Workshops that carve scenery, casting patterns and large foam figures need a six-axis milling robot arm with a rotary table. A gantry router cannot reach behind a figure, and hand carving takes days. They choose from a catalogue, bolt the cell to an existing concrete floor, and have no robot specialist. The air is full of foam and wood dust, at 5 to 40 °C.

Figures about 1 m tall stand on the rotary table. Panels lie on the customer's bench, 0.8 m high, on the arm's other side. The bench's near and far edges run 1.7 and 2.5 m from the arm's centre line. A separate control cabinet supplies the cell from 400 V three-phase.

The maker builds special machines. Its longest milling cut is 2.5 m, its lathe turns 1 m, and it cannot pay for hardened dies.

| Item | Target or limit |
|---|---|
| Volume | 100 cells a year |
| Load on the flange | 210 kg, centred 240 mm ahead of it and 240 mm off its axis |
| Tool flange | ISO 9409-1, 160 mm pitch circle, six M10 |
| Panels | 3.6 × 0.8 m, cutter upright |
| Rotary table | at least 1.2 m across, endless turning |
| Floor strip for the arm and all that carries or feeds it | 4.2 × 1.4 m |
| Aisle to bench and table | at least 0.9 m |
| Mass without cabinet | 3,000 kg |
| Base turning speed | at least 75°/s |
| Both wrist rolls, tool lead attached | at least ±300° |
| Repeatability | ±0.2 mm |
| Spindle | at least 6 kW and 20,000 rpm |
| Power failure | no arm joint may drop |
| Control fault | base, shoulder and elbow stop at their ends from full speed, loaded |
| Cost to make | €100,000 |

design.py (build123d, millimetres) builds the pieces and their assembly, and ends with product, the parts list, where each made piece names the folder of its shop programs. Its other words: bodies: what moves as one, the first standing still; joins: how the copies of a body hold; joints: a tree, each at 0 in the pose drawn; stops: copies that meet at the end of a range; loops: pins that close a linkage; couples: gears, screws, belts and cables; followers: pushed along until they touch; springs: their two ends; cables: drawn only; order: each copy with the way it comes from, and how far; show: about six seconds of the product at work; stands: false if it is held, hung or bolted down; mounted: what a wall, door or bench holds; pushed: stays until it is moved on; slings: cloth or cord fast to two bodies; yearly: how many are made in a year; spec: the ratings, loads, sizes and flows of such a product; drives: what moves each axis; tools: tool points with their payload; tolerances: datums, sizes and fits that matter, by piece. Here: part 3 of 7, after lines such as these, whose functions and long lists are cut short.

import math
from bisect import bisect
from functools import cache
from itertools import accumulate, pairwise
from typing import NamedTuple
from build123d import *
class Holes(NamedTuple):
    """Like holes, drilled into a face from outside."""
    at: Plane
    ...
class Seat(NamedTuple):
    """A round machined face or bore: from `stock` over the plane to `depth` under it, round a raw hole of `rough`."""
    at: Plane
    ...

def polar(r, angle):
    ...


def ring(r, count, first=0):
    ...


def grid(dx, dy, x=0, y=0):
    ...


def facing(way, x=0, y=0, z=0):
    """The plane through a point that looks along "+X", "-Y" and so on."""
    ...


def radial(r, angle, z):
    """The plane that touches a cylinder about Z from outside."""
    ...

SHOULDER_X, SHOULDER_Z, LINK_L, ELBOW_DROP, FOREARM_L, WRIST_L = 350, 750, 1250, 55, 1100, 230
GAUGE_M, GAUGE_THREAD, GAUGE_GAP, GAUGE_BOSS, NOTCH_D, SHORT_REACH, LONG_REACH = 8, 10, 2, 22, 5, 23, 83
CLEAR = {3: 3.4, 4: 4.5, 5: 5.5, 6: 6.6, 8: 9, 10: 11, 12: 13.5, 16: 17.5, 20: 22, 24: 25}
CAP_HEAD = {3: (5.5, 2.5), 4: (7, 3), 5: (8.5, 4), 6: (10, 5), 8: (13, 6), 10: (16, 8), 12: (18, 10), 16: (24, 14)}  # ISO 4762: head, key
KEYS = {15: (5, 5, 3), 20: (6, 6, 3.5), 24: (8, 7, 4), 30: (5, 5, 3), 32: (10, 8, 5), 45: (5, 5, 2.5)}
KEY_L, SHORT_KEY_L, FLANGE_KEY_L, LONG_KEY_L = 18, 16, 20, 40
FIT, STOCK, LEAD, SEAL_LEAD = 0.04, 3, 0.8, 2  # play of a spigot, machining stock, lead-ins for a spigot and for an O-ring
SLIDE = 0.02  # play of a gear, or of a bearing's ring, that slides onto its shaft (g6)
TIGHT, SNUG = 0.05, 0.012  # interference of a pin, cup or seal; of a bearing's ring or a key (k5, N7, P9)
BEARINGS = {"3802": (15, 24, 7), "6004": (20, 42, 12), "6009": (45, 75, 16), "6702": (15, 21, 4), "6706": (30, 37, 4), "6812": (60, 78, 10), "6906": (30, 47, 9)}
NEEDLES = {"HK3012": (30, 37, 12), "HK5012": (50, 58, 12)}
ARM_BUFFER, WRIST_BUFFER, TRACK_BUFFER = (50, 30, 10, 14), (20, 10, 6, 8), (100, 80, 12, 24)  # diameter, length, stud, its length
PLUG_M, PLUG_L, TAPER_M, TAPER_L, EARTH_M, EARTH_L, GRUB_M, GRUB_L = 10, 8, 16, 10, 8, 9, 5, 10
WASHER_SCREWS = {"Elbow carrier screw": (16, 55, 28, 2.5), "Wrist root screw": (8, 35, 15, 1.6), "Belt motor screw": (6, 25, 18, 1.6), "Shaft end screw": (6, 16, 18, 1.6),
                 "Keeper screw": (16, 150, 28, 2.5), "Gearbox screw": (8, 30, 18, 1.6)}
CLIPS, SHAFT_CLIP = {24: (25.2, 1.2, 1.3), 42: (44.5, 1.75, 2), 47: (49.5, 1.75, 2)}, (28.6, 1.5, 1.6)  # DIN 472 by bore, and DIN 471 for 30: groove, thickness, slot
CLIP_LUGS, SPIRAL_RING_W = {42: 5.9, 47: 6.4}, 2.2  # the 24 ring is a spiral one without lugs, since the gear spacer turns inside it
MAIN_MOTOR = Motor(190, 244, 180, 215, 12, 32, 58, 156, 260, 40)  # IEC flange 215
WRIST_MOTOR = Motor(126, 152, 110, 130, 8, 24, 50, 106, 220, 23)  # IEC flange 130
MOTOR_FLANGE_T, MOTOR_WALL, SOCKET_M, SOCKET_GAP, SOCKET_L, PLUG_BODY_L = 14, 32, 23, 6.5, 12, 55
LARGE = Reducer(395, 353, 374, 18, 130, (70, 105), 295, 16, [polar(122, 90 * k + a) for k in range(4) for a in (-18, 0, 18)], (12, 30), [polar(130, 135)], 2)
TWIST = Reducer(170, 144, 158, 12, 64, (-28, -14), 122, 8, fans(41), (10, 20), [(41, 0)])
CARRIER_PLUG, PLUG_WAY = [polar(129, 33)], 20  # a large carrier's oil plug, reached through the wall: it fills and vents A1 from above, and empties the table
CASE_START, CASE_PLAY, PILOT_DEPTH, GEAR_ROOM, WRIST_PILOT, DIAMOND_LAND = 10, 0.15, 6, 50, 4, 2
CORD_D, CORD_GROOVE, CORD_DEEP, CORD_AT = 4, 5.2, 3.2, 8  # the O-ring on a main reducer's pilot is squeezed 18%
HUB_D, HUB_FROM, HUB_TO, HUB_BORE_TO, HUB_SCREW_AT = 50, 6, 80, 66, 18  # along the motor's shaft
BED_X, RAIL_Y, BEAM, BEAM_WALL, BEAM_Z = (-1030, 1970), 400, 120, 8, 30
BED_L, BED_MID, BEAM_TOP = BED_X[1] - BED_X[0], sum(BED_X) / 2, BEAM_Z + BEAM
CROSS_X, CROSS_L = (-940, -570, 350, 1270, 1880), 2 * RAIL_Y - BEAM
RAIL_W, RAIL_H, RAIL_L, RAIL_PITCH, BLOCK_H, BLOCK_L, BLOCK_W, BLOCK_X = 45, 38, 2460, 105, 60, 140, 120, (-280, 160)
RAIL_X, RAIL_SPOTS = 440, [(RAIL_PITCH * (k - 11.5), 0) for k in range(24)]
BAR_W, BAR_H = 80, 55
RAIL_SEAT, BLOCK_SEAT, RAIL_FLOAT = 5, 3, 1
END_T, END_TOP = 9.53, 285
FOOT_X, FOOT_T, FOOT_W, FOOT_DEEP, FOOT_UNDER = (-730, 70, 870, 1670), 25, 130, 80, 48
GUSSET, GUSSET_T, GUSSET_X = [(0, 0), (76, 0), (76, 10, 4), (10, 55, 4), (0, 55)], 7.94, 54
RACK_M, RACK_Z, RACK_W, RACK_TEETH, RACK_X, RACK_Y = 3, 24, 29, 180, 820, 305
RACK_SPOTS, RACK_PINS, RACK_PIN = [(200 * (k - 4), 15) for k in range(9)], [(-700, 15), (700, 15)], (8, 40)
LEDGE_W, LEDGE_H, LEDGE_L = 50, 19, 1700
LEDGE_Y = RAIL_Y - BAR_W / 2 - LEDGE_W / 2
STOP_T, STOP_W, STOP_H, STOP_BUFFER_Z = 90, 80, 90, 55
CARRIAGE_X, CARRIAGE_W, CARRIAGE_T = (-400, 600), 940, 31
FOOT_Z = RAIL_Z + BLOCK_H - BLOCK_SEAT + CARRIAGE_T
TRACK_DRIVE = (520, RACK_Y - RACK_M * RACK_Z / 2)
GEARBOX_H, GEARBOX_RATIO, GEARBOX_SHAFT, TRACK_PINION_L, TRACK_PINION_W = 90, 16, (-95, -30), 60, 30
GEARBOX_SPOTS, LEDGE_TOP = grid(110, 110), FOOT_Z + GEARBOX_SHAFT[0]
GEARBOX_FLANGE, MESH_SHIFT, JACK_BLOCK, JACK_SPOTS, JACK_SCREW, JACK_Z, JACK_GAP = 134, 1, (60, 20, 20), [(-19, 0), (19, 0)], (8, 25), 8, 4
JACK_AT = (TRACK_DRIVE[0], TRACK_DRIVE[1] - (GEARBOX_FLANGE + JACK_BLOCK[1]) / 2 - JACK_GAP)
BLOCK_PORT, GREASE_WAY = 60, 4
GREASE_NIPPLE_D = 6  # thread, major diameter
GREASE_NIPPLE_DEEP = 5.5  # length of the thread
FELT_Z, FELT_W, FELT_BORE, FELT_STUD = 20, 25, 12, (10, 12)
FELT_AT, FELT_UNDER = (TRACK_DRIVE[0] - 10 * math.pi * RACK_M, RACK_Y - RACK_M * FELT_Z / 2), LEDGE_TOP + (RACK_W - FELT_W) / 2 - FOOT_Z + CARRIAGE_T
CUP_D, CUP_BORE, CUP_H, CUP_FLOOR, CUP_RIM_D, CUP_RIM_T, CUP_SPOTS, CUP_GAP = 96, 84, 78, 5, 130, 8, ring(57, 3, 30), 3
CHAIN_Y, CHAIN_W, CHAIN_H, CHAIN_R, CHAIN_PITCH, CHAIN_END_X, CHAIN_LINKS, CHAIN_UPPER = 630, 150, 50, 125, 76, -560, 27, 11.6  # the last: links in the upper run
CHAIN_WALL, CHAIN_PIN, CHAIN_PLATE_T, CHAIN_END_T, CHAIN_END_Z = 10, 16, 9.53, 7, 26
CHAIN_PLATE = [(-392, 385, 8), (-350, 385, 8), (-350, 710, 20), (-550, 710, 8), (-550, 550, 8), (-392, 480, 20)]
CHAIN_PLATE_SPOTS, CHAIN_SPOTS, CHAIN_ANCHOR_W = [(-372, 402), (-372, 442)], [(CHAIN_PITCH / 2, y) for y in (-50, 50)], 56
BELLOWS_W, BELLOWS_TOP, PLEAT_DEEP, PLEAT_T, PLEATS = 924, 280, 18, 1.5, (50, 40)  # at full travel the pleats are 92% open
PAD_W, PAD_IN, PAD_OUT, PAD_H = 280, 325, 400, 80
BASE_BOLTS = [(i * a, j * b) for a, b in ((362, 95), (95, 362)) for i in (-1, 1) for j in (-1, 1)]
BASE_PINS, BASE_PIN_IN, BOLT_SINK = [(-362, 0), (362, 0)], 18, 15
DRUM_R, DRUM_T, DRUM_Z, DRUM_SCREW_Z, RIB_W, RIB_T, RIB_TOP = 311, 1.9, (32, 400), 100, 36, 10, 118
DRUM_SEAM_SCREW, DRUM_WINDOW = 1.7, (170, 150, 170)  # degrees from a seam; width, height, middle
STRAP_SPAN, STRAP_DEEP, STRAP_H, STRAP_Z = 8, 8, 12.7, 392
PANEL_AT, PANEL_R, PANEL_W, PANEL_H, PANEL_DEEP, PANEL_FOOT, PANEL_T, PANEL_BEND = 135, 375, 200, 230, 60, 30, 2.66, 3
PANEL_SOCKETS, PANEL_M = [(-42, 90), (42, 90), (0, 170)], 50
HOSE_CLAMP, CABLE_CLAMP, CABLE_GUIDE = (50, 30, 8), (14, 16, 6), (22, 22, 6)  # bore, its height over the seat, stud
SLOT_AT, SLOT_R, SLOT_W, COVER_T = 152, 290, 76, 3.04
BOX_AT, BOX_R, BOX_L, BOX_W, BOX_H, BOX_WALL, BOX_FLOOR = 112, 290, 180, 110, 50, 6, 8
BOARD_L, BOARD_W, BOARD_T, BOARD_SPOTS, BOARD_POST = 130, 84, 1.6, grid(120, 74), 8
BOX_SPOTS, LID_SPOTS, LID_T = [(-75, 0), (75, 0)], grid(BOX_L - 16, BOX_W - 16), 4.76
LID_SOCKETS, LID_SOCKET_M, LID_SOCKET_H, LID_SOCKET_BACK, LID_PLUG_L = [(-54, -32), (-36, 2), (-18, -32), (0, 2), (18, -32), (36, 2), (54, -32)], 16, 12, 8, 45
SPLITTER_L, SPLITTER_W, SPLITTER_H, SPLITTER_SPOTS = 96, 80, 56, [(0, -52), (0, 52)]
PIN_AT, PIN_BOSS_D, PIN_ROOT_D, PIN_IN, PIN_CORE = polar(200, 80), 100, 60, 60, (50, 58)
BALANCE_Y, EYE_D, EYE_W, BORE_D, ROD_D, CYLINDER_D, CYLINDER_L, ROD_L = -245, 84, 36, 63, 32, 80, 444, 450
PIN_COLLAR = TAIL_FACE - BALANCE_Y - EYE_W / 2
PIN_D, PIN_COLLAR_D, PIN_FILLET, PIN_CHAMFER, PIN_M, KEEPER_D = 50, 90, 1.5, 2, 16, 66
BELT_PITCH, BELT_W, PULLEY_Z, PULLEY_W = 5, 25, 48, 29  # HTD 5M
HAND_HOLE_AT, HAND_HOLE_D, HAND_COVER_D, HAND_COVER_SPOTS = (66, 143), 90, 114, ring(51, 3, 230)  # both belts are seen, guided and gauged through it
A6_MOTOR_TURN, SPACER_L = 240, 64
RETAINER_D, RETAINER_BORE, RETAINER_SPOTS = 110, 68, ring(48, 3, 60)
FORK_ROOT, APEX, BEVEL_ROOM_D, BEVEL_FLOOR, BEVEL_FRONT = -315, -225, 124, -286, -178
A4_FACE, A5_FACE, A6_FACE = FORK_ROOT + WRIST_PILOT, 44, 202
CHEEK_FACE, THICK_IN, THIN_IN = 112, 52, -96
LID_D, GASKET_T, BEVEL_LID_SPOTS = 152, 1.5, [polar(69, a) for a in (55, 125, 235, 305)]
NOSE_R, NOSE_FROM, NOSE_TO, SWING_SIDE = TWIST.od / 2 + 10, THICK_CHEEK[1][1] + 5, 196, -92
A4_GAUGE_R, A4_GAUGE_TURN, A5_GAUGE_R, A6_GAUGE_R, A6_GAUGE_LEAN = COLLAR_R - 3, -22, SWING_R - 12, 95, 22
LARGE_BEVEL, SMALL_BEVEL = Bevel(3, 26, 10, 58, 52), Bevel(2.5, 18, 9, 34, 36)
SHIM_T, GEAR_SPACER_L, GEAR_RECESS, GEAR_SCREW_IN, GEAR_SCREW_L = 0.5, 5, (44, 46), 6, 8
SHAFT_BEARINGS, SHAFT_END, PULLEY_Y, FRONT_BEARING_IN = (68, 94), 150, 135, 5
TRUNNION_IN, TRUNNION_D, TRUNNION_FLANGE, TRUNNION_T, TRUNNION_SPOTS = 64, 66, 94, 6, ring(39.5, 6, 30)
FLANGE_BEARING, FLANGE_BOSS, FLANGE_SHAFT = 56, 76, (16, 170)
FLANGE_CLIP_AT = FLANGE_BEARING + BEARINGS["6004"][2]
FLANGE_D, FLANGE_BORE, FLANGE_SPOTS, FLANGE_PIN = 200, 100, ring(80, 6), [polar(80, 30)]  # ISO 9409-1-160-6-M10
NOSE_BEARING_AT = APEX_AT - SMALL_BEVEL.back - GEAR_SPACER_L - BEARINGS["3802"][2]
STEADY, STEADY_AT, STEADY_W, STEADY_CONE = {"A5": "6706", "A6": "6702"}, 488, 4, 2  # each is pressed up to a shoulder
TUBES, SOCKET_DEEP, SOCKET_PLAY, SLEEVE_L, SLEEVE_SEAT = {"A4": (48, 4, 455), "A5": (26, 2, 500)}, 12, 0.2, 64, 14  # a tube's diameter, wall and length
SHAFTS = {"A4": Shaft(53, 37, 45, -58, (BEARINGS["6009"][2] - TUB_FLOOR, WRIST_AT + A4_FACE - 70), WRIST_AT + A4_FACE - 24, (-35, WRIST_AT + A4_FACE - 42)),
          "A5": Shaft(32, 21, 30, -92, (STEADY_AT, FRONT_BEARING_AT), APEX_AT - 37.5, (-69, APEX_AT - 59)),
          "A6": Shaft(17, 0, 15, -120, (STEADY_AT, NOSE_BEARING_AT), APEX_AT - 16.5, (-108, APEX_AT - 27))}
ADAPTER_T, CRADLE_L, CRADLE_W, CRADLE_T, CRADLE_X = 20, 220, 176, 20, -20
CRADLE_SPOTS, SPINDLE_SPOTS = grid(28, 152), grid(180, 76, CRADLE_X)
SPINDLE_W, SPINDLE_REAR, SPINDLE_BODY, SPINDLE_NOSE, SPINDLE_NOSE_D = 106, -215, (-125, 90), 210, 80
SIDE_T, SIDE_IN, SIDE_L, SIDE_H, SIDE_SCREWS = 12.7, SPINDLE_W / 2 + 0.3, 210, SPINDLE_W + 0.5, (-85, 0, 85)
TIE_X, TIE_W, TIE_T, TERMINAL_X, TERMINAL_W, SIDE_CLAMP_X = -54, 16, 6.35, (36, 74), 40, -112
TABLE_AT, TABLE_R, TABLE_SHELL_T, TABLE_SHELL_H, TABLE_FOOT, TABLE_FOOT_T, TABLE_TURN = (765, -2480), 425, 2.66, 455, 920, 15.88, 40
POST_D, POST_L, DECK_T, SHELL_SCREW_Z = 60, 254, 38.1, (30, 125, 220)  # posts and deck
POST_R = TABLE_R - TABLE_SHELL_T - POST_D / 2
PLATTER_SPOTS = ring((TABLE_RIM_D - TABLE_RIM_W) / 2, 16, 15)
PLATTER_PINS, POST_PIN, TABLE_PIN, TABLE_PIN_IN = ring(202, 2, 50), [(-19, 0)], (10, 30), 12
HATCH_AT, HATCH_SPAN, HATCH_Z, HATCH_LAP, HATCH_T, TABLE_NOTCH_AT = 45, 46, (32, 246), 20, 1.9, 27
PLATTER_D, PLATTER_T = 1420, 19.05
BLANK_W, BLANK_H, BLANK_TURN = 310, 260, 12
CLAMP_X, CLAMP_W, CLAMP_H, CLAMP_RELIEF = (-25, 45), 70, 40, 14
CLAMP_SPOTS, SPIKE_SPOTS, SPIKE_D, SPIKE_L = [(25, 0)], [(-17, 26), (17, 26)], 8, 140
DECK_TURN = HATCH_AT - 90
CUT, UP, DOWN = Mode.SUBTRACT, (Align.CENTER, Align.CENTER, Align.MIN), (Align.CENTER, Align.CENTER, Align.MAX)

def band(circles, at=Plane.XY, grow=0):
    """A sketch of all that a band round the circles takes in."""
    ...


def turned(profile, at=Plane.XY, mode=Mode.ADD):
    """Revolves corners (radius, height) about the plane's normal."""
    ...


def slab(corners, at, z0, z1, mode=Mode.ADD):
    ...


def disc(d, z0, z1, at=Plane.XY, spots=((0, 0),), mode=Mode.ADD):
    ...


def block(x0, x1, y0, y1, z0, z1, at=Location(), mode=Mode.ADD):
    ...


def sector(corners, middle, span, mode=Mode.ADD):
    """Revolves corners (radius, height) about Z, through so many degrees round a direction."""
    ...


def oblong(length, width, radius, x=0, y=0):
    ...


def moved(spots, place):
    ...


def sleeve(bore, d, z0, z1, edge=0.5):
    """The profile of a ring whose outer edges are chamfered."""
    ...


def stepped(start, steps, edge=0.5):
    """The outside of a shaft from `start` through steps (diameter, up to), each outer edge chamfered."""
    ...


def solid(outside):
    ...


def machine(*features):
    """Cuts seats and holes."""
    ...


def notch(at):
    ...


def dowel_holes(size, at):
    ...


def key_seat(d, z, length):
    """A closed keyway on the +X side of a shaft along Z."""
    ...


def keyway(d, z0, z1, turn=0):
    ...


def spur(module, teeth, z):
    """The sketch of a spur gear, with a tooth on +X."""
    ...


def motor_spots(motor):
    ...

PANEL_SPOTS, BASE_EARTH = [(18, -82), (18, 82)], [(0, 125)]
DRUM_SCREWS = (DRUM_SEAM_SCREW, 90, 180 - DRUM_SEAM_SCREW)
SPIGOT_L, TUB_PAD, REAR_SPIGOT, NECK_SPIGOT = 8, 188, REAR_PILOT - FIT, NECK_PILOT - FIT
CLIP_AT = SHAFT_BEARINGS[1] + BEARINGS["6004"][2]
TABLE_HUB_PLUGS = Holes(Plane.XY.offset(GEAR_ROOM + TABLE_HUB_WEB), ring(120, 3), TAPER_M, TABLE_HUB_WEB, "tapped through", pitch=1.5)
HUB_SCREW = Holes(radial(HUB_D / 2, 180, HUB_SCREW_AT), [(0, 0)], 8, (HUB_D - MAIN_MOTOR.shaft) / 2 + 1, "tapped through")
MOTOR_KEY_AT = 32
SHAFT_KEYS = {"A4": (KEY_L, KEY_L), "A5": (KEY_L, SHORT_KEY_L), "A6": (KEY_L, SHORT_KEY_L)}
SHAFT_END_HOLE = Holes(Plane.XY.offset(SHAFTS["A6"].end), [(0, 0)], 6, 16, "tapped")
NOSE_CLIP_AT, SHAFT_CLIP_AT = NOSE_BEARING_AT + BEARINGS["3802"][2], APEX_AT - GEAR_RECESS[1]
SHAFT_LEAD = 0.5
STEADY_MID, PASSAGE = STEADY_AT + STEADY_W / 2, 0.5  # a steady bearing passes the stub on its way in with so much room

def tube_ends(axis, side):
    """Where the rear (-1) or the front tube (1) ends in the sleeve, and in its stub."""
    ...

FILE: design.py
def socket(axis, floor, side):
    """The corners of a tube's socket from its floor to its rim."""
    r, rim = (TUBES[axis][0] + SOCKET_PLAY) / 2, floor + side * SOCKET_DEEP
    return [(r, floor), (r, rim - side * 0.3), (r + 0.3, rim)]


def mouth(d, z, side):
    """A bore's lead-in, from inside."""
    return [(d / 2, z - side * SHAFT_LEAD), (d / 2 + SHAFT_LEAD, z)]


def rear_stub_shape(axis):
    """Outside and inside. The outer stub holds the needle cup, and the middle one is its raceway."""
    s, floor, cup = SHAFTS[axis], tube_ends(axis, -1)[1], NEEDLES["HK3012"][2]
    if axis == "A4":
        steps, bore = [(s.journal + SNUG, s.shoulders[0]), (s.stock, floor + SOCKET_DEEP)], s.bore - 3
        inside = [*mouth(s.bore, s.start, -1)[::-1], (s.bore / 2, s.start + cup), (bore / 2, s.start + cup)]
    else:
        steps, bore = [(s.journal - SLIDE, floor + SOCKET_DEEP)], s.bore + PASSAGE
        inside = mouth(bore, s.start, -1)[::-1]
    return stepped(s.start, steps, 0.3), [*inside, (bore / 2, floor), *socket(axis, floor, 1)]

def sleeve_shape(axis):
    """A cone leads the steady bearing from the tube into its seat."""
    s, (d, wall, _), start = SHAFTS[axis], TUBES[axis], STEADY_MID - SLEEVE_L / 2
    rear, front = ([(s.bore / 2, STEADY_MID + side * SLEEVE_SEAT / 2), (d / 2 - wall + 0.3, tube_ends(axis, side)[0]), *socket(axis, tube_ends(axis, side)[0], side)] for side in (-1, 1))
    if axis not in STEADY:
        return stepped(start, [(s.stock, start + SLEEVE_L)], 0.3), rear[::-1] + front
    lead, seat, shoulder = stepped(start, [(s.journal - 0.5, STEADY_AT - 3)], 0.3), (s.journal + SNUG) / 2, STEADY_AT + STEADY_W
    return [*lead[:-1], (seat, STEADY_AT - 1), (seat, shoulder), (s.stock / 2, shoulder), *stepped(shoulder, [(s.stock, start + SLEEVE_L)], 0.3)[2:]], rear[::-1] + front


def nose_shape(axis):
    s, floor, seat = SHAFTS[axis], tube_ends(axis, 1)[1], BEARINGS["3802"][1]
    bore = s.bore + PASSAGE * (axis == "A4")
    front = mouth(bore, s.end, 1) if axis == "A4" else [(bore / 2, NOSE_BEARING_AT), (seat / 2, NOSE_BEARING_AT), *mouth(seat, s.end, 1)]
    return stepped(floor - SOCKET_DEEP, [(s.stock, s.shoulders[1]), (s.journal - SLIDE, s.end)], 0.3), [*socket(axis, floor, -1)[::-1], (bore / 2, floor), *front]


def shaft_key(axis, end):
    """Journal, place and length of the rear (0) or the front key (1)."""
    return SHAFTS[axis].journal, SHAFTS[axis].keys[end], SHAFT_KEYS[axis][end]


def shaft_part(shape, *keys):
    outside, inside = shape
    with BuildPart() as part:
        turned(outside + inside[::-1])
        for seat in keys:
            extrude(key_seat(*seat), 10, mode=CUT)
    return part.part


def shaft_tube(axis):
    d, wall, length = TUBES[axis]
    with BuildPart() as tube:
        disc(d, 0, length)
        disc(d - 2 * wall, 0, length, mode=CUT)
    return tube.part


def make_outer_shaft():
    return shaft_tube("A4")


def make_outer_shaft_stub():
    return shaft_part(rear_stub_shape("A4"), shaft_key("A4", 0))


def make_outer_shaft_sleeve():
    return shaft_part(sleeve_shape("A4"))


def make_outer_shaft_nose():
    return shaft_part(nose_shape("A4"), shaft_key("A4", 1))


def make_middle_shaft():
    return shaft_tube("A5")


def make_middle_shaft_stub():
    return shaft_part(rear_stub_shape("A5"), shaft_key("A5", 0))


def make_middle_shaft_sleeve():
    return shaft_part(sleeve_shape("A5"))


def make_middle_shaft_nose():
    with BuildPart() as nose:
        add(shaft_part(nose_shape("A5"), shaft_key("A5", 1)))
        disc(CLIPS[24][0], NOSE_CLIP_AT, NOSE_CLIP_AT + CLIPS[24][2], mode=CUT)
        turned(sleeve(SHAFT_CLIP[0], 2 * SHAFT_CLIP[0], SHAFT_CLIP_AT, SHAFT_CLIP_AT + SHAFT_CLIP[2]), mode=CUT)
    return nose.part


INNER = SHAFTS["A6"]
# Diameter, from and to: the two journals, then the steady bearing's seat
INNER_ROUNDS = [(INNER.journal - SLIDE, INNER.start, STEADY_AT), (INNER.journal - SLIDE, NOSE_BEARING_AT, INNER.end), (INNER.journal + SNUG, STEADY_AT, STEADY_AT + STEADY_W)]
INNER_SHOULDER = [((INNER.journal + SNUG) / 2, STEADY_AT + STEADY_W), (INNER.stock / 2, STEADY_AT + STEADY_W + STEADY_CONE)]


def make_inner_shaft():
    with BuildPart() as shaft:
        disc(INNER.stock, INNER.start, INNER.end)
        for d, z0, z1 in INNER_ROUNDS:
            turned(sleeve(d, 2 * INNER.stock, z0, z1), mode=CUT)
        turned([*INNER_SHOULDER, (INNER.stock, STEADY_AT)], mode=CUT)
        chamfer([shaft.edges().sort_by(Axis.Z)[end] for end in (0, -1)], SHAFT_LEAD)
        machine(SHAFT_END_HOLE)
        for end in (0, 1):
            extrude(key_seat(*shaft_key("A6", end)), 10, mode=CUT)
    return shaft.part


def bevel_front(bevel):
    return round(bevel.module * bevel.teeth / 2 - bevel.width / math.sqrt(2))


def cross_shaft_shape(bevel):
    bore, _, width = BEARINGS["6004"]
    return stepped(bevel_front(bevel), [(15 - SLIDE, bevel.back + SHIM_T), (bore + SNUG, SHAFT_BEARINGS[0] + width), (25, SHAFT_BEARINGS[1]), (bore + SNUG, PULLEY_Y - PULLEY_W / 2),
                                        (15 + SNUG, SHAFT_END)])


def cross_shaft_keys(bevel):
    return [((bevel_front(bevel) + bevel.back) / 2, SHORT_KEY_L), (PULLEY_Y, KEY_L)]


def cross_shaft(bevel):
    with BuildPart() as shaft:
        turned(solid(cross_shaft_shape(bevel)))
        for z, length in cross_shaft_keys(bevel):
            extrude(key_seat(15, z, length), 10, mode=CUT)
    return shaft.part


def make_short_cross_shaft():
    return cross_shaft(LARGE_BEVEL)


def make_long_cross_shaft():
    return cross_shaft(SMALL_BEVEL)


# The gear's thrust goes through the collar and the bearing to a circlip; the plain end floats in the reducer
FLANGE_SHAFT_SHAPE = stepped(FLANGE_SHAFT[0], [(15 - SLIDE, SMALL_BEVEL.back + SHIM_T), (25, FLANGE_BEARING), (20 + SNUG, FLANGE_CLIP_AT), (20 - SLIDE, FLANGE_SHAFT[1])])
FLANGE_SHAFT_KEYS = [(15, *cross_shaft_keys(SMALL_BEVEL)[0]), (20, FLANGE_SHAFT[1] - 15, FLANGE_KEY_L)]


def make_flange_shaft():
    with BuildPart() as shaft:
        turned(solid(FLANGE_SHAFT_SHAPE))
        for seat in FLANGE_SHAFT_KEYS:
            extrude(key_seat(*seat), 10, mode=CUT)
    return shaft.part


TRUNNION_END, TRUNNION_FLOAT = CHEEK_FACE + TRUNNION_T, 1.5
TRUNNION_OUTSIDE = stepped(TRUNNION_IN, [(56, -SWING_SIDE - 12), (BEARINGS["6812"][0] - SLIDE, TRUNNION_FLOAT - SWING_SIDE), (TRUNNION_D - FIT, CHEEK_FACE),
                                         (TRUNNION_FLANGE, TRUNNION_END)])
TRUNNION_INSIDE = [(17, TRUNNION_IN), (17, SHAFT_BEARINGS[0]), (21, SHAFT_BEARINGS[0]), (21, TRUNNION_END - LEAD), (21 + LEAD, TRUNNION_END)]
TRUNNION_HOLES = Holes(Plane.XY.offset(TRUNNION_END), TRUNNION_SPOTS, CLEAR[5], TRUNNION_T, "countersunk", (11.2, 0))


def make_trunnion():
    """Carries the swing housing's second bearing outside, free to slide since the reducer locates A5, and the A6 cross shaft inside."""
    with BuildPart() as trunnion:
        turned(TRUNNION_OUTSIDE + TRUNNION_INSIDE[::-1])
        disc(CLIPS[42][0], CLIP_AT, CLIP_AT + CLIPS[42][2], mode=CUT)
        machine(TRUNNION_HOLES)
    return trunnion.part


FLANGE_BACK = A6_FACE - WRIST_PILOT - WRIST_L
FLANGE_OUTSIDE = stepped(FLANGE_BACK, [(FLANGE_D, 0)], 2)
FLANGE_RECESSES = [Seat(Plane.XY, FLANGE_BORE, SPIGOT_L + 1, lead=LEAD), Seat(facing("-Z", z=FLANGE_BACK), TWIST.carrier, WRIST_PILOT, lead=LEAD)]
FLANGE_BACK_HOLES = [dowel_holes(TWIST, facing("-Z", z=A6_FACE - WRIST_L)), notch(facing("-Z", -A6_GAUGE_R, 0, FLANGE_BACK))]
FLANGE_HOLES = [Holes(Plane.XY.offset(-SPIGOT_L - 1), TWIST.bolts, CLEAR[8], WRIST_L - A6_FACE - SPIGOT_L - 1, sink=(15, 9)),
                Holes(Plane.XY, FLANGE_SPOTS, 10, 20, "tapped"), Holes(Plane.XY, FLANGE_PIN, 10, 12, "reamed")]


def make_tool_flange():
    with BuildPart() as flange:
        turned(solid(FLANGE_OUTSIDE))
        machine(*FLANGE_RECESSES, *FLANGE_HOLES, *FLANGE_BACK_HOLES)
    return flange.part


ADAPTER_OUTSIDE = stepped(-SPIGOT_L, [(FLANGE_BORE - FIT, 0), (FLANGE_D - 10, ADAPTER_T)], LEAD)
ADAPTER_TOP, CRADLE_PINS = Plane.XY.offset(ADAPTER_T), [(-40, 0), (40, 0)]
ADAPTER_HOLES = [Holes(ADAPTER_TOP, FLANGE_SPOTS, CLEAR[10], ADAPTER_T, sink=(18, 11)), Holes(ADAPTER_TOP, CRADLE_SPOTS, 10, ADAPTER_T, "tapped through"),
                 Holes(ADAPTER_TOP, FLANGE_PIN, 10, ADAPTER_T, "reamed through"), Holes(ADAPTER_TOP, CRADLE_PINS, 10, 12, "reamed")]


def make_spindle_adapter():
    with BuildPart() as adapter:
        turned(solid(ADAPTER_OUTSIDE))
        machine(*ADAPTER_HOLES)
    return adapter.part


SIDE_Y = SIDE_IN + SIDE_T / 2
CRADLE_HOLES = [Holes(facing("-Z"), CRADLE_SPOTS, CLEAR[10], CRADLE_T), Holes(facing("-Z"), SPINDLE_SPOTS, CLEAR[8], CRADLE_T, sink=(15, 9)),
                Holes(facing("-Z"), CRADLE_PINS, 10, CRADLE_T, "reamed through"),
                Holes(facing("-Z"), [(CRADLE_X + x, y) for y in (-SIDE_Y, SIDE_Y) for x in SIDE_SCREWS], CLEAR[6], CRADLE_T, sink=(11, 11))]
CRADLE_SHAPE = oblong(CRADLE_L, CRADLE_W, 15, CRADLE_X)


def make_spindle_cradle():
    with BuildPart() as cradle:
        slab(CRADLE_SHAPE, Plane.XY, 0, CRADLE_T)
        machine(*CRADLE_HOLES)
    return cradle.part


# A side plate lies flat here, with y rising from the cradle
SIDE_SHAPE = grid(SIDE_L, SIDE_H, CRADLE_X, SIDE_H / 2)
SIDE_WINDOW = oblong(TERMINAL_X[1] - TERMINAL_X[0] + SOCKET_L + 6, TERMINAL_W + 6, 5, (sum(TERMINAL_X) - SOCKET_L) / 2, SPINDLE_W / 2)
SIDE_HOLES = [Holes(facing("-Y", CRADLE_X, 0, SIDE_T / 2), [(x, 0) for x in SIDE_SCREWS], 6, 14, "tapped"), Holes(facing("+Y", TIE_X, SIDE_H, SIDE_T / 2), [(0, 0)], 6, 14, "tapped")]
SIDE_CLAMP = Holes(Plane.XY.offset(SIDE_T), [(SIDE_CLAMP_X, SPINDLE_W / 2)], CABLE_CLAMP[2], SIDE_T, "tapped through")
TIE_SHAPE, TIE_HOLES = oblong(TIE_W, 2 * SIDE_Y + TIE_W, 4), Holes(Plane.XY.offset(TIE_T), [(0, -SIDE_Y), (0, SIDE_Y)], CLEAR[6], TIE_T)


def make_upper_side_plate():
    with BuildPart() as plate:
        slab(SIDE_SHAPE, Plane.XY, 0, SIDE_T)
        machine(*SIDE_HOLES)
    return plate.part


def make_lower_side_plate():
    with BuildPart() as plate:
        add(make_upper_side_plate())
        slab(SIDE_WINDOW, Plane.XY, 0, SIDE_T, CUT)
        machine(SIDE_CLAMP)
    return plate.part


def make_spindle_strap():
    with BuildPart() as strap:
        slab(TIE_SHAPE, Plane.XY, 0, TIE_T)
        machine(TIE_HOLES)
    return strap.part


SPACER_OUTSIDE = stepped(0, [(WRIST_MOTOR.corner - 2, SPACER_L), (WRIST_MOTOR.spigot - FIT, SPACER_L + 4)], LEAD)
SPACER_INSIDE = [(WRIST_MOTOR.spigot / 2 + LEAD, 0), (WRIST_MOTOR.spigot / 2, LEAD), (WRIST_MOTOR.spigot / 2, 6), (50, 6), (50, SPACER_L + 4)]
SPACER_HOLES = Holes(facing("-Z"), motor_spots(WRIST_MOTOR), CLEAR[8], SPACER_L)


def make_motor_spacer():
    with BuildPart() as spacer:
        turned(SPACER_OUTSIDE + SPACER_INSIDE[::-1])
        machine(SPACER_HOLES)
    return spacer.part


PIN_END = PIN_COLLAR + EYE_W + 0.3
PIN_SHAPE = stepped(-PIN_IN, [(PIN_ROOT_D + TIGHT, 0), (PIN_COLLAR_D, PIN_COLLAR), (PIN_D - FIT, PIN_END)], LEAD)
PIN_SHOULDERS = [((PIN_ROOT_D + TIGHT) / 2, 0), ((PIN_D - FIT) / 2, PIN_COLLAR)]


def make_balancer_pin():
    with BuildPart() as pin:
        turned(solid([(*corner, PIN_FILLET) if corner in PIN_SHOULDERS else corner for corner in PIN_SHAPE]))
        disc(CLEAR[PIN_M], -PIN_IN, PIN_END, mode=CUT)
    return pin.part


def make_pin_keeper():
    with BuildPart() as keeper:
        disc(KEEPER_D, 0, LID_T)
        disc(CLEAR[PIN_M], 0, LID_T, mode=CUT)
    return keeper.part


TRACK_PINION_OUTSIDE = stepped(0, [(RACK_M * (RACK_Z + 2), TRACK_PINION_W), (HUB_D, TRACK_PINION_L)], LEAD)
TRACK_PINION_SCREW = HUB_SCREW._replace(at=radial(HUB_D / 2, 180, TRACK_PINION_L - 14))


def make_track_pinion():
    with BuildPart() as pinion:
        extrude(spur(RACK_M, RACK_Z, 0), TRACK_PINION_L, dir=(0, 0, 1))
        turned(solid(TRACK_PINION_OUTSIDE), mode=Mode.INTERSECT)
        machine(Seat(facing("-Z"), MAIN_MOTOR.shaft, TRACK_PINION_L, lead=LEAD), TRACK_PINION_SCREW)
        keyway(MAIN_MOTOR.shaft, 0, TRACK_PINION_L)
    return pinion.part


CUP_OUTSIDE = stepped(-CUP_H, [(CUP_D, -CUP_RIM_T), (CUP_RIM_D, 0)], LEAD)
CUP_HOLES = Holes(Plane.XY, CUP_SPOTS, CLEAR[5], CUP_RIM_T)
CUP_WINDOW = (RACK_M * (RACK_Z / 2 - 1) - CUP_GAP, LEDGE_TOP + RACK_W + CUP_GAP - FOOT_Z + CARRIAGE_T)


def make_pinion_guard():
    """A cup under the carriage; only the rack passes through its window."""
    with BuildPart() as cup:
        turned(solid(CUP_OUTSIDE))
        disc(CUP_BORE, CUP_FLOOR - CUP_H, 0, mode=CUT)
        block(-CUP_D, CUP_D, CUP_WINDOW[0], CUP_D, -CUP_H, CUP_WINDOW[1], mode=CUT)
        machine(CUP_HOLES)
    return cup.part


# ======== Sheet, plate and sections
def bent_flange(at, width, t, radius, length):
    """A flange that leaves a sheet along the plane's X at the origin and bends up a right angle; length is measured from the sheet's underside."""
    with BuildSketch(Plane(at.origin, x_dir=at.x_dir, z_dir=-at.y_dir), mode=Mode.PRIVATE) as profile:
        with BuildLine():
            CenterArc((0, radius + t), radius + t, -90, 90)
            Polyline((radius + t, radius + t), (radius + t, length), (radius, length), (radius, radius + t))
            CenterArc((0, radius + t), radius, -90, 90)
            Line((0, 0), (0, t))
        make_face()
    extrude(profile.sketch, width / 2, both=True)


SHELL_GAP = 0.6


def rolled_shell(r, t, z0, z1, seam, span=360):
    sector(grid(t, z1 - z0, r + t / 2, (z0 + z1) / 2), seam + span / 2, span - math.degrees(SHELL_GAP / r))


# Each half of the guard slides off sideways, past the base's pads: direction, width, height and middle of its openings; direction and height of its holes
DRUM_NOTCHES = [(turn, width, PAD_H + 4, PAD_H / 2 + 2) for turn, width in ((0, RIB_W + 10), (90, PAD_W + 26), (180, RIB_W + 10))]
REAR_DRUM_OPENINGS = [*DRUM_NOTCHES, (PANEL_AT, *DRUM_WINDOW)]
DRUM_HOLES = [(turn, DRUM_SCREW_Z) for turn in DRUM_SCREWS] + [(turn, STRAP_Z) for turn in DRUM_SCREWS[::2]]


def drum_half(openings):
    with BuildPart() as drum:
        rolled_shell(DRUM_R, DRUM_T, *DRUM_Z, 0, 180)
        for turn, z in DRUM_HOLES:
            disc(CLEAR[6], -5, 5, radial(DRUM_R, turn, z), mode=CUT)
        for turn, width, height, z in openings:
            sector(grid(20, height, DRUM_R, z), turn, math.degrees(width / DRUM_R), CUT)
    return drum.part


def make_front_drum_guard():
    return drum_half(DRUM_NOTCHES)


def make_rear_drum_guard():
    return drum_half(REAR_DRUM_OPENINGS)


STRAP_HOLES = [Holes(radial(DRUM_R, side * DRUM_SEAM_SCREW, STRAP_H / 2), [(0, 0)], 6, STRAP_DEEP + 1, "tapped through") for side in (1, -1)]


def strap_blank():
    with BuildPart() as strap:
        sector(grid(STRAP_DEEP, STRAP_H, DRUM_R - STRAP_DEEP / 2, STRAP_H / 2), 0, STRAP_SPAN)
    return strap.part


def make_guard_strap():
    """Joins the guard's halves at the top of a seam."""
    with BuildPart() as strap:
        add(strap_blank())
        machine(*STRAP_HOLES)
    return strap.part


PANEL_EDGE, PANEL_SIDE = PANEL_T + PANEL_BEND, 72


def make_connector_panel():
    with BuildPart() as panel:
        wide, high = PANEL_W - 2 * PANEL_EDGE, PANEL_H - 2 * PANEL_EDGE
        block(-PANEL_T, 0, -wide / 2, wide / 2, PANEL_EDGE, PANEL_H - PANEL_EDGE)
        for side in (-1, 1):
            bent_flange(Plane((0, side * wide / 2, PANEL_H / 2), x_dir=(0, side, 0), z_dir=(-1, 0, 0)), high, PANEL_T, PANEL_BEND, PANEL_SIDE)
        bent_flange(Plane((0, 0, PANEL_H - PANEL_EDGE), x_dir=(0, 0, 1), z_dir=(-1, 0, 0)), wide, PANEL_T, PANEL_BEND, PANEL_DEEP)
        bent_flange(Plane((-PANEL_T, 0, PANEL_EDGE), x_dir=(0, 0, -1), z_dir=(1, 0, 0)), wide, PANEL_T, PANEL_BEND, PANEL_FOOT + PANEL_T)
        disc(PANEL_M + 0.5, -5, 5, Plane.YZ, PANEL_SOCKETS, CUT)
        disc(CLEAR[8], -1, 5, spots=PANEL_SPOTS, mode=CUT)
    return panel.part


SLOT_COVER, SLOT_COVER_LIP, SLOT_BEND, SLOT_WINDOW = (-58, 41, 126), 36, 4, oblong(52, 68, 15, -22)


def make_slot_cover():
    with BuildPart() as cover:
        x0, x1, width = SLOT_COVER
        block(x0, x1, -width / 2, width / 2, 0, COVER_T)
        bent_flange(facing("-Z", x1, 0, COVER_T), width, COVER_T, SLOT_BEND, SLOT_COVER_LIP)
        slab(SLOT_WINDOW, Plane.XY, 0, COVER_T, CUT)
        disc(CLEAR[6], 0, COVER_T, spots=SPLITTER_SPOTS, mode=CUT)
    return cover.part


def make_box_lid():
    with BuildPart() as lid:
        slab(oblong(BOX_L, BOX_W, 8), Plane.XY, 0, LID_T)
        disc(CLEAR[5], 0, LID_T, spots=LID_SPOTS, mode=CUT)
        disc(LID_SOCKET_M + 0.3, 0, LID_T, spots=LID_SOCKETS, mode=CUT)
    return lid.part


def make_resolver_board():
    with BuildPart() as board:
        slab(grid(BOARD_L, BOARD_W), Plane.XY, 0, BOARD_T)
        disc(3.2, 0, BOARD_T, spots=BOARD_SPOTS, mode=CUT)
    return board.part


def make_bearing_retainer():
    with BuildPart() as retainer:
        disc(RETAINER_D, 0, COVER_T)
        disc(RETAINER_BORE, 0, COVER_T, mode=CUT)
        disc(CLEAR[5], 0, COVER_T, spots=RETAINER_SPOTS, mode=CUT)
    return retainer.part


def make_hand_hole_cover():
    with BuildPart() as cover:
        disc(HAND_COVER_D, 0, COVER_T)
        disc(CLEAR[5], 0, COVER_T, spots=HAND_COVER_SPOTS, mode=CUT)
    return cover.part


def make_lid_gasket():
    with BuildPart() as gasket:
        disc(LID_D, 0, GASKET_T)
        disc(BEVEL_ROOM_D, 0, GASKET_T, mode=CUT)
        disc(CLEAR[5], 0, GASKET_T, spots=BEVEL_LID_SPOTS, mode=CUT)
    return gasket.part


BEAM_R = 12


def beam(length):
    with BuildPart() as tube:
        slab(oblong(BEAM, BEAM, BEAM_R), Plane.YZ, -length / 2, length / 2)
        slab(oblong(BEAM - 2 * BEAM_WALL, BEAM - 2 * BEAM_WALL, BEAM_R - BEAM_WALL), Plane.YZ, -length / 2, length / 2, CUT)
    return tube.part


def make_side_beam():
    return beam(BED_L)


def make_cross_beam():
    return beam(CROSS_L)


def flat_bar(length, width, height, *holes):
    """A sawn bar whose top face lies on z = 0."""
    with BuildPart() as bar:
        Box(length, width, height, align=DOWN)
        machine(*holes)
    return bar.part


TRACK_GAUGE = Holes(Plane.XY, [(0, RAIL_Y + 32)], GAUGE_M, CARRIAGE_T, "tapped through")
BAR_HOLES, BAR_NOTCH = Holes(Plane.XY.offset(-RAIL_SEAT), RAIL_SPOTS, 12, 27, "tapped"), notch(facing("+Z", -RAIL_X, TRACK_GAUGE.spots[0][1] - RAIL_Y))
LEDGE_HOLES = [Holes(Plane.XY, moved(spots, Pos(0, RACK_Y - LEDGE_Y)), 8, LEDGE_H, kind) for spots, kind in ((RACK_SPOTS, "tapped through"), (RACK_PINS, "reamed through"))]
STOP_HOLE = Holes(facing("+X", STOP_T / 2, 0, STOP_BUFFER_Z - STOP_H), [(0, 0)], TRACK_BUFFER[2], TRACK_BUFFER[3] + 3, "tapped")
DOG_HOLES = Holes(Plane.XY, [(0, -22), (0, 22)], 12, 24, "tapped")


def rail_bar(seat_y, *holes):
    with BuildPart() as bar:
        add(flat_bar(RAIL_L, BAR_W, BAR_H, *holes))
        slab(grid(RAIL_L, RAIL_W + 2 * RAIL_FLOAT, 0, seat_y), Plane.XY, -RAIL_SEAT, 0, CUT)
    return bar.part


def make_rail_bar():
    return rail_bar(-RAIL_FLOAT, BAR_HOLES, BAR_NOTCH)


def make_floating_rail_bar():
    return rail_bar(0, BAR_HOLES)


def make_rack_ledge():
    return flat_bar(LEDGE_L, LEDGE_W, LEDGE_H, *LEDGE_HOLES)


def make_stop_post():
    return flat_bar(STOP_T, STOP_W, STOP_H, STOP_HOLE)


JACK_HOLES = [Holes(Plane.XY, JACK_SPOTS, CLEAR[8], JACK_BLOCK[2]), Holes(facing("-Y", 0, -JACK_BLOCK[1] / 2, JACK_Z - JACK_BLOCK[2]), [(0, 0)], JACK_SCREW[0], JACK_BLOCK[1], "tapped through")]


def make_jack_block():
    return flat_bar(*JACK_BLOCK, *JACK_HOLES)


def make_stop_dog():
    return flat_bar(STOP_T, STOP_W, STOP_H, DOG_HOLES)


END_PLATE = [(-CARRIAGE_W / 2, BEAM_Z - 6, 5), (CARRIAGE_W / 2, BEAM_Z - 6, 5), (CARRIAGE_W / 2, END_TOP, 20), (-CARRIAGE_W / 2, END_TOP, 20)]
BELLOWS_SPOTS = [(y, BELLOWS_TOP - 9) for y in (-300, 0, 300)]
END_HOLES = Holes(Plane.XY.offset(END_T), BELLOWS_SPOTS, 5, END_T, "tapped through")
END_EARTH = Holes(facing("-Z"), [(300, -60)], EARTH_M, END_T, "tapped through")


def make_end_plate():
    with BuildPart() as plate:
        slab(END_PLATE, Plane.XY, 0, END_T)
        machine(END_HOLES, END_EARTH)
    return plate.part


FOOT_HOLE = Holes(Plane.XY, [(0, 0)], CLEAR[20], FOOT_T)


def make_foot_bracket():
    return flat_bar(FOOT_W, FOOT_DEEP, FOOT_T, FOOT_HOLE)


def make_foot_gusset():
    with BuildPart() as gusset:
        slab(GUSSET, Plane.XY, 0, GUSSET_T)
    return gusset.part


CARRIAGE = oblong(CARRIAGE_X[1] - CARRIAGE_X[0], CARRIAGE_W, 10, sum(CARRIAGE_X) / 2)
BLOCK_SPOTS, BLOCK_SHOULDERS = grid(80, 100), (BLOCK_W / 2 + RAIL_FLOAT - RAIL_Y, RAIL_Y - BLOCK_W / 2)
BLOCKS = [Pos(x, y) for y in (-RAIL_Y, RAIL_Y) for x in BLOCK_X]
CARRIAGE_SUNK = Holes(Plane.XY, [p for at in BLOCKS for p in moved(BLOCK_SPOTS, at)] + DOG_HOLES.spots, CLEAR[12], CARRIAGE_T, sink=(20, 16))
CARRIAGE_SMALL = Holes(Plane.XY, moved(GEARBOX_SPOTS, Pos(*TRACK_DRIVE)) + moved(JACK_SPOTS, Pos(*JACK_AT)) + CHAIN_PLATE_SPOTS, 8, CARRIAGE_T, "tapped through")
CARRIAGE_CUP = Holes(Plane.XY, moved(CUP_SPOTS, Pos(*TRACK_DRIVE)), 5, CARRIAGE_T, "tapped through")
GEARBOX_PILOT = 100
GEARBOX_SLOT = [Seat(facing("+Z", TRACK_DRIVE[0], TRACK_DRIVE[1] + side * MESH_SHIFT), GEARBOX_PILOT, CARRIAGE_T + 0.5, GEARBOX_PILOT - 8, lead=LEAD) for side in (-1, 1)]
BLOCK_PORTS = [p for at in BLOCKS for p in moved([(BLOCK_PORT, 0)], at)]
CARRIAGE_GREASE = [Holes(facing("-Z", *FELT_AT, -CARRIAGE_T), [(0, 0)], FELT_STUD[0], FELT_STUD[1] + 3, "tapped"), Holes(Plane.XY, [*BLOCK_PORTS, FELT_AT], GREASE_WAY, CARRIAGE_T),
                   Holes(Plane.XY, [*BLOCK_PORTS, FELT_AT], GREASE_NIPPLE_D, GREASE_NIPPLE_DEEP + 2, "tapped")]
CARRIAGE_HOLES = [CARRIAGE_SUNK, Holes(Plane.XY, BASE_BOLTS, 24, CARRIAGE_T, "tapped through"), Holes(Plane.XY, BASE_PINS, 20, BASE_PIN_IN + 1, "reamed")]
CARRIAGE_EDGES = [Holes(facing(way, x, 0, z - FOOT_Z), [(y, 0) for y, _ in BELLOWS_SPOTS], 5, 12, "tapped") for way, x in zip(("-X", "+X"), CARRIAGE_X) for _, z in BELLOWS_SPOTS[:1]]

def make_carriage():
    with BuildPart() as plate:
        slab(CARRIAGE, Plane.XY, -CARRIAGE_T, 0)
        for side, shoulder in zip((-1, 1), BLOCK_SHOULDERS):
            block(*CARRIAGE_X, *sorted((shoulder, side * CARRIAGE_W)), -CARRIAGE_T, BLOCK_SEAT - CARRIAGE_T, mode=CUT)
        slab(grid(GEARBOX_PILOT, 2 * MESH_SHIFT, *TRACK_DRIVE), Plane.XY, -CARRIAGE_T, 0, CUT)
        machine(*GEARBOX_SLOT, *CARRIAGE_HOLES, CARRIAGE_SMALL, CARRIAGE_CUP, *CARRIAGE_GREASE, *CARRIAGE_EDGES, TRACK_GAUGE)
    return plate.part


def make_chain_bracket():
    with BuildPart() as plate:
        slab(CHAIN_PLATE, Plane.XY, 0, CHAIN_PLATE_T)
        disc(CLEAR[8], 0, CHAIN_PLATE_T, spots=CHAIN_PLATE_SPOTS + moved(CHAIN_SPOTS, Pos(CHAIN_END_X, CHAIN_Y)), mode=CUT)
    return plate.part


def make_chain_anchor():
    """Holds the drag chain's fixed end to the bed"""
    with BuildPart() as plate:
        (x0, x1), beam_y = ((CHAIN_PITCH + side * CHAIN_ANCHOR_W) / 2 for side in (-1, 1)), RAIL_Y + BEAM / 2 - CHAIN_Y
        slab([(x0, beam_y), (x1, beam_y), (x1, CHAIN_W / 2, 8), (x0, CHAIN_W / 2, 8)], Plane.XY, 0, CHAIN_PLATE_T)
        disc(CLEAR[8], 0, CHAIN_PLATE_T, spots=CHAIN_SPOTS, mode=CUT)
    return plate.part


ANCHOR_SPOTS, TABLE_FOOT_HOLE = grid(TABLE_FOOT - 90, TABLE_FOOT - 90), 600
TABLE_EARTH = Holes(Plane.XY.offset(TABLE_FOOT_T), [(155, 280)], EARTH_M, TABLE_FOOT_T, "tapped through")


def make_table_foot():
    with BuildPart() as plate:
        slab(oblong(TABLE_FOOT, TABLE_FOOT, 20), Plane.XY, 0, TABLE_FOOT_T)
        disc(CLEAR[20], 0, TABLE_FOOT_T, spots=ANCHOR_SPOTS, mode=CUT)
        disc(TABLE_FOOT_HOLE, 0, TABLE_FOOT_T, mode=CUT)
        machine(TABLE_EARTH)
    return plate.part


POST_HOLES = [Holes(Plane.XY.offset(POST_L), [(0, 0)], 16, 28, "tapped"), Holes(radial(POST_D / 2, 0, 0), [(0, z) for z in SHELL_SCREW_Z], 6, 16, "tapped"),
              Holes(Plane.XY.offset(POST_L), POST_PIN, TABLE_PIN[0], TABLE_PIN_IN + 1, "reamed")]


def make_table_post():
    with BuildPart() as post:
        disc(POST_D, 0, POST_L)
        machine(*POST_HOLES)
    return post.part


TABLE_SEAM, TABLE_OUTLET = 182, (12, 45, 60)  # outlet: direction, height, diameter
TABLE_LEADS = [(16, -10, 4), (8, 12, 4), (6, 0, -16)]  # motor, resolver and earth: diameter, and place in the outlet
HATCH_EDGE = math.degrees(HATCH_LAP / TABLE_R)
HATCH_SPOTS = grid(HATCH_SPAN + HATCH_EDGE, HATCH_Z[1] - HATCH_Z[0], HATCH_AT, sum(HATCH_Z) / 2)  # direction, height
HATCH_THREADS = [Holes(radial(TABLE_R, *spot), [(0, 0)], 5, TABLE_SHELL_T + 1, "tapped through") for spot in HATCH_SPOTS]
TABLE_NOTCH = [(-NOTCH_D / 2, 0), (0, -NOTCH_D / 2), (NOTCH_D / 2, 0)]


def make_table_shell():
    with BuildPart() as shell:
        rolled_shell(TABLE_R - TABLE_SHELL_T, TABLE_SHELL_T, 0, TABLE_SHELL_H, TABLE_SEAM)
        for turn in range(0, 360, 90):
            disc(CLEAR[6], -8, 2, radial(TABLE_R, turn, 0), POST_HOLES[1].spots, CUT)
        disc(TABLE_OUTLET[2], -8, 2, radial(TABLE_R, *TABLE_OUTLET[:2]), mode=CUT)
        sector(grid(20, HATCH_Z[1] - HATCH_Z[0], TABLE_R, sum(HATCH_Z) / 2), HATCH_AT, HATCH_SPAN, CUT)
        slab(TABLE_NOTCH, radial(TABLE_R, TABLE_NOTCH_AT, TABLE_SHELL_H), -8, 2, CUT)
        machine(*HATCH_THREADS)
    return shell.part


def make_table_hatch():
    with BuildPart() as hatch:
        rolled_shell(TABLE_R, HATCH_T, HATCH_Z[0] - HATCH_LAP, HATCH_Z[1] + HATCH_LAP, HATCH_AT - HATCH_SPAN / 2 - HATCH_EDGE, HATCH_SPAN + 2 * HATCH_EDGE)
        for spot in HATCH_SPOTS:
            disc(CLEAR[5], -2, 5, radial(TABLE_R, *spot), mode=CUT)
    return hatch.part


DECK_SHAPE = [(p, POST_D / 2 - 3) for p in ring(POST_R, 4, -DECK_TURN)]
DECK_TOP = DECK_T - MOTOR_WALL
DECK_SEAT = [Seat(Plane.XY.offset(DECK_TOP), LARGE.carrier, DECK_TOP, MAIN_MOTOR.spigot - 10, lead=LEAD),
             Seat(Plane.XY, MAIN_MOTOR.spigot, MOTOR_WALL + 0.5, MAIN_MOTOR.spigot - 10, lead=LEAD), dowel_holes(LARGE, Plane.XY)]
DECK_HOLES = [Holes(Plane.XY, LARGE.bolts, CLEAR[16], MOTOR_WALL), Holes(Plane.XY, motor_spots(MAIN_MOTOR), 12, MOTOR_WALL, "tapped through"),
              Holes(Plane.XY.offset(DECK_TOP), ring(POST_R, 4, -DECK_TURN), CLEAR[16], DECK_T), Holes(Plane.XY, CARRIER_PLUG, PLUG_WAY, MOTOR_WALL),
              Holes(Plane.XY.offset(DECK_TOP), ring(POST_R + POST_PIN[0][0], 4, -DECK_TURN), TABLE_PIN[0], DECK_T, "reamed through")]
DECK_EYES = Holes(Plane.XY.offset(DECK_TOP), ring(300, 4, -DECK_TURN), 8, DECK_T, "tapped through")  # for lifting eyes


def make_table_deck():
    with BuildPart() as deck:
        extrude(band(DECK_SHAPE, Plane.XY.offset(-MOTOR_WALL)), DECK_T)
        machine(*DECK_SEAT, *DECK_HOLES, DECK_EYES)
    return deck.part


CLAMPS = [Rot(0, 0, turn) * Pos(BLANK_W / math.sqrt(2), 0) for turn in range(45, 360, 90)]
TABLE_GAUGE = Holes(Plane.XY, [polar(TABLE_R - TABLE_SHELL_T / 2, TABLE_NOTCH_AT + TABLE_TURN - BLANK_TURN)], GAUGE_M, PLATTER_T, "tapped through")
PLATTER_HOLES = [Holes(Plane.XY, PLATTER_SPOTS, CLEAR[12], PLATTER_T), Holes(Plane.XY, [p for at in CLAMPS for p in moved(CLAMP_SPOTS, at)], 12, PLATTER_T, "tapped through"),
                 Holes(Plane.XY, PLATTER_PINS, TABLE_PIN[0], PLATTER_T, "reamed through"), TABLE_GAUGE,
                 Holes(Plane.XY, TABLE_HUB_PLUGS.spots, 24, PLATTER_T)]  # the last reach the oil plugs


def make_platter():
    with BuildPart() as platter:
        disc(PLATTER_D, -PLATTER_T, 0)
        machine(*PLATTER_HOLES)
    return platter.part


CLAMP_HOLES = [Holes(Plane.XY.offset(CLAMP_H), CLAMP_SPOTS, CLEAR[12], CLAMP_H), Holes(facing("+X", CLAMP_X[1]), SPIKE_SPOTS, CLEAR[SPIKE_D], CLAMP_X[1] - CLAMP_X[0]),
               Holes(Plane.XY.offset(CLAMP_H), [(-2, 0)], CLAMP_RELIEF, CLAMP_H)]


def make_blank_clamp():
    with BuildPart() as clamp:
        block(*CLAMP_X, -CLAMP_W / 2, CLAMP_W / 2, 0, CLAMP_H)
        slab([(0, 0), polar(CLAMP_W, 135), polar(CLAMP_W, 225)], Plane.XY, 0, CLAMP_H, CUT)
        machine(*CLAMP_HOLES)
    return clamp.part


# ======== Bought parts, drawn simply
def hexagon(flats, z0, z1, mode=Mode.ADD):
    slab(ring(flats / math.sqrt(3), 6), Plane.XY, z0, z1, mode)


def round_part(profile):
    with BuildPart() as part:
        turned(profile)
    return part.part


@cache
def make_cap_screw(d, length):
    head, key = CAP_HEAD[d]
    with BuildPart() as screw:
        turned(solid([(d / 2, -length), (d / 2, 0), (head / 2, 0), (head / 2, d)]))
        hexagon(key, 0.45 * d, d, CUT)
    return screw.part


def make_washer_screw(name):
    """From under its washer."""
    d, length, washer, t = WASHER_SCREWS[name]
    with BuildPart() as screw:
        add(Pos(0, 0, t) * make_cap_screw(d, length))
        disc(washer, 0, t)
    return screw.part


def make_countersunk_screw(d, length):
    with BuildPart() as screw:
        turned(solid([(d / 2, -length), (d / 2, -0.62 * d), (1.12 * d, 0)]))
        hexagon(0.6 * d, -0.4 * d, 0, CUT)
    return screw.part


def make_set_screw(d, length):
    with BuildPart() as screw:
        disc(d, -length, 0)
        hexagon(d / 2, -min(d, length) / 2, 0, CUT)
    return screw.part


def make_hexagon_bolt(d, length, flats, head):
    with BuildPart() as bolt:
        disc(d, -length, 0)
        hexagon(flats, 0, head)
    return bolt.part


def make_nut(d, flats, height):
    with BuildPart() as nut:
        hexagon(flats, 0, height)
        disc(d, 0, height, mode=CUT)
    return nut.part


def make_dowel(d, length):
    return round_part(solid(stepped(0, [(d, length)])))


def make_diamond_pin(d, length):
    """Its round shank is pressed in; its head bears only on two lands, along Y."""
    with BuildPart() as pin:
        turned(solid([(d / 2 - 0.5, -length / 2), ((d + SNUG) / 2, 1.5 - length / 2), ((d + SNUG) / 2, 0), ((d - FIT) / 2, 0), ((d - FIT) / 2, length / 2 - 4), (d / 2 - 1, length / 2)]))
        for side in (-1, 1):
            slab([(side * x, y) for x, y in ((DIAMOND_LAND / 2, -d / 2), (d, -d / 2), (d, d / 2), (DIAMOND_LAND / 2, d / 2), (0.375 * d, 0))], Plane.XY, 0, length, CUT)
    return pin.part


def make_key(d, length):
    with BuildPart() as key:
        with BuildSketch(Plane.YZ):
            SlotOverall(length, KEYS[d][0], rotation=90)
        extrude(amount=KEYS[d][1])
    return key.part


def make_bearing_rings(name):
    """The balls are left out of the 6004, and drawn in the others as a rib of the inner ring, which runs in the outer ring's groove"""
    bore, d, width = BEARINGS[name]
    low, high = ((bore + share * (d - bore)) / 2 for share in (0.32, 0.7))
    half = lambda play: [(low + play, 0)] + [(r + play, width / 4 - play) for r in (low, high) if name != "6004"]
    track = lambda play: half(play) + [(r, width - z) for r, z in half(play)[::-1]]
    return round_part([(bore / 2, 0), *track(0), (bore / 2, width)]), round_part(stepped(0, [(d - SLIDE if name in STEADY.values() else d + SNUG, width)], 0.3) + track(0.05)[::-1])


def make_needle_bearing(name):
    bore, d, width = NEEDLES[name]
    return round_part(sleeve(bore + SLIDE, d + TIGHT, 0, width))


def make_circlip(bore):
    d, t, _ = CLIPS[bore]
    with BuildPart() as clip:
        disc(d, 0, t)
        with BuildPart(mode=CUT):
            disc(0.9 * bore, 0, t, spots=[(0.6, 0)])
            sector(grid(2 * CLIP_LUGS[bore], 2 * t, d / 2), 0, 64, CUT)
        block(0, bore, -bore / 8, bore / 8, 0, t, mode=CUT)
        disc(2.5, 0, t, spots=[polar((d - CLIP_LUGS[bore]) / 2 - 0.5, side * 24) for side in (-1, 1)], mode=CUT)
    return clip.part


def make_spiral_ring(bore):
    """One turn of flat wire."""
    d, t, _ = CLIPS[bore]
    with BuildPart() as clip:
        disc(d, 0, t)
        disc(d - 2 * SPIRAL_RING_W, 0, t, mode=CUT)
        block(0, bore, -bore / 10, bore / 10, 0, t, mode=CUT)
    return clip.part


def make_shaft_circlip():
    d, t, _ = SHAFT_CLIP
    with BuildPart() as clip:
        disc(d + 6, 0, t, spots=[(-0.6, 0)])
        disc(d, 0, t, mode=CUT)
        block(0, d, -1.5, 1.5, 0, t, mode=CUT)
    return clip.part


def make_shim(bore, d, t):
    return round_part(grid((d - bore) / 2, t, (d + bore) / 4, t / 2))


def make_o_ring(size):
    with BuildPart() as cord:
        Torus((size.body - CORD_DEEP) / 2, CORD_D / 2)
    return cord.part


def make_lip_seal(bore, d, width, lip=FIT):
    """lip: how far its sprung lip reaches into the shaft when it is free."""
    r0, r1 = bore / 2, (d + TIGHT) / 2
    return round_part([(r0 + 2, 0), (r1, 0), (r1, width), (r1 - 2.5, width), (r1 - 2.5, 2.5), (r0 + 3, 2.5), (r0 + 3, width - 0.5), (r0 + 1.5, width - 0.5), (r0 - lip, 0.7 * width)])


def make_oil_plug():
    with BuildPart() as plug:
        turned(solid([(PLUG_M / 2, -PLUG_L), (PLUG_M / 2, 0), (8, 0), (8, 4)]))
        hexagon(5, -1, 4, CUT)
    return plug.part


def make_buffer(d, length, stud, stud_l):
    return round_part(solid([(stud / 2, -stud_l), (stud / 2, 0), (d / 2, 0), (d / 2, length, d / 10)]))


def make_earth_stud():
    """With its ring terminal and nut."""
    with BuildPart() as stud:
        turned(solid(stepped(-EARTH_L, [(EARTH_M, 6), (16, 12), (EARTH_M, 21)])))
        for z in (0, 12):
            hexagon(13, z, z + 7)
    return stud.part


def make_gauge_cartridge(reach):
    """A spring holds its pin back until the dial gauge presses it."""
    with BuildPart() as gauge:
        turned(solid(stepped(GAUGE_GAP - reach, [(3, 8 - reach), (6, -GAUGE_THREAD), (GAUGE_M, 0), (12, 20)], 0.9)))
        hexagon(14, 0, 6)
    return gauge.part


def make_pipe_clamp(bore, height, stud):
    """Round Y."""
    with BuildPart() as clamp:
        disc(stud, -stud, 0)
        hexagon(stud + 5, 0, height)
        disc(bore + 4, -stud - 2, stud + 2, facing("+Y", z=height))
        disc(bore, -20, 20, facing("+Y", z=height), mode=CUT)
    return clamp.part


def make_cable_guide(bore, height, stud):
    """A smooth eye round Y."""
    with BuildPart() as guide:
        disc(stud, -stud, 0)
        hexagon(stud + 5, 0, height - bore / 2 - 3)
        with Locations(facing("+Y", z=height).location):
            Torus(bore / 2 + 4, 4)
    return guide.part


def motor_rooms(m):
    """Where the magnets, the brake and the resolver lie behind a motor's flange."""
    return (-m.length + 92, -30), (-m.length + 44, -m.length + 74), (-m.length + 10, -m.length + 34)


def motor_sockets(m):
    """The power socket and the resolver socket, each with its thread."""
    return [(facing("+Y" if m.socket_way > 0 else "-Y", (m.body + thread) / 2 + SOCKET_GAP, 16 * m.socket_way, -m.length + back), thread) for thread, back in ((m.power_socket, 100), (SOCKET_M, 55))]


def make_motor_case(m):
    magnets, brake, resolver = motor_rooms(m)
    with BuildPart() as case:
        # a square case whose corners are turned off, with end shields and the resolver's cap
        waist, shield = m.pcd / 2 - 1.6 * m.screw, m.pcd / 2 - 1.35 * m.screw
        turned(solid([(0.36 * m.body, -m.length, 6), (0.36 * m.body, -m.length + 36), (shield, -m.length + 36, 4), (shield, magnets[0] - 6), (waist, magnets[0] - 6), (waist, -40), (shield, -40), (shield, 0)]))
        Box(m.body, m.body, 2 * m.length, mode=Mode.INTERSECT)
        with BuildSketch():
            Rectangle(m.flange, m.flange)
            Circle(m.corner / 2, mode=Mode.INTERSECT)
            with Locations(*motor_spots(m)):
                Circle(CLEAR[m.screw] / 2, mode=CUT)
        extrude(amount=-MOTOR_FLANGE_T)
        disc(m.spigot - FIT, 0, 3.5)
        for at, thread in motor_sockets(m):
            half = thread / 2 + 2.5
            block(-half - SOCKET_GAP, half, -half, half, -30, 0, at.location)
            disc(thread, 0, SOCKET_L, at)
        disc(m.shaft + 3.1, resolver[0], 4, mode=CUT)
        disc(0.55 * m.body + 2, magnets[0] - 0.2, magnets[1] + 0.2, mode=CUT)
        disc(0.8 * m.body, *brake, mode=CUT)
        disc(0.55 * m.body, *resolver, mode=CUT)
    return case.part


def make_motor_rotor(m):
    magnets, _, resolver = motor_rooms(m)
    with BuildPart() as rotor:
        turned(solid(stepped(resolver[0] + 1, [(m.shaft + 3, magnets[0]), (0.55 * m.body, magnets[1]), (m.shaft + 3, 4), (m.shaft + SNUG * (m is WRIST_MOTOR), m.shaft_l)])))
        extrude(key_seat(m.shaft, MOTOR_KEY_AT, m.shaft_l - 18), KEYS[m.shaft][1])
    return rotor.part


def make_motor_brake(m):
    return round_part(sleeve(m.shaft + 5, 0.8 * m.body, *motor_rooms(m)[1]))
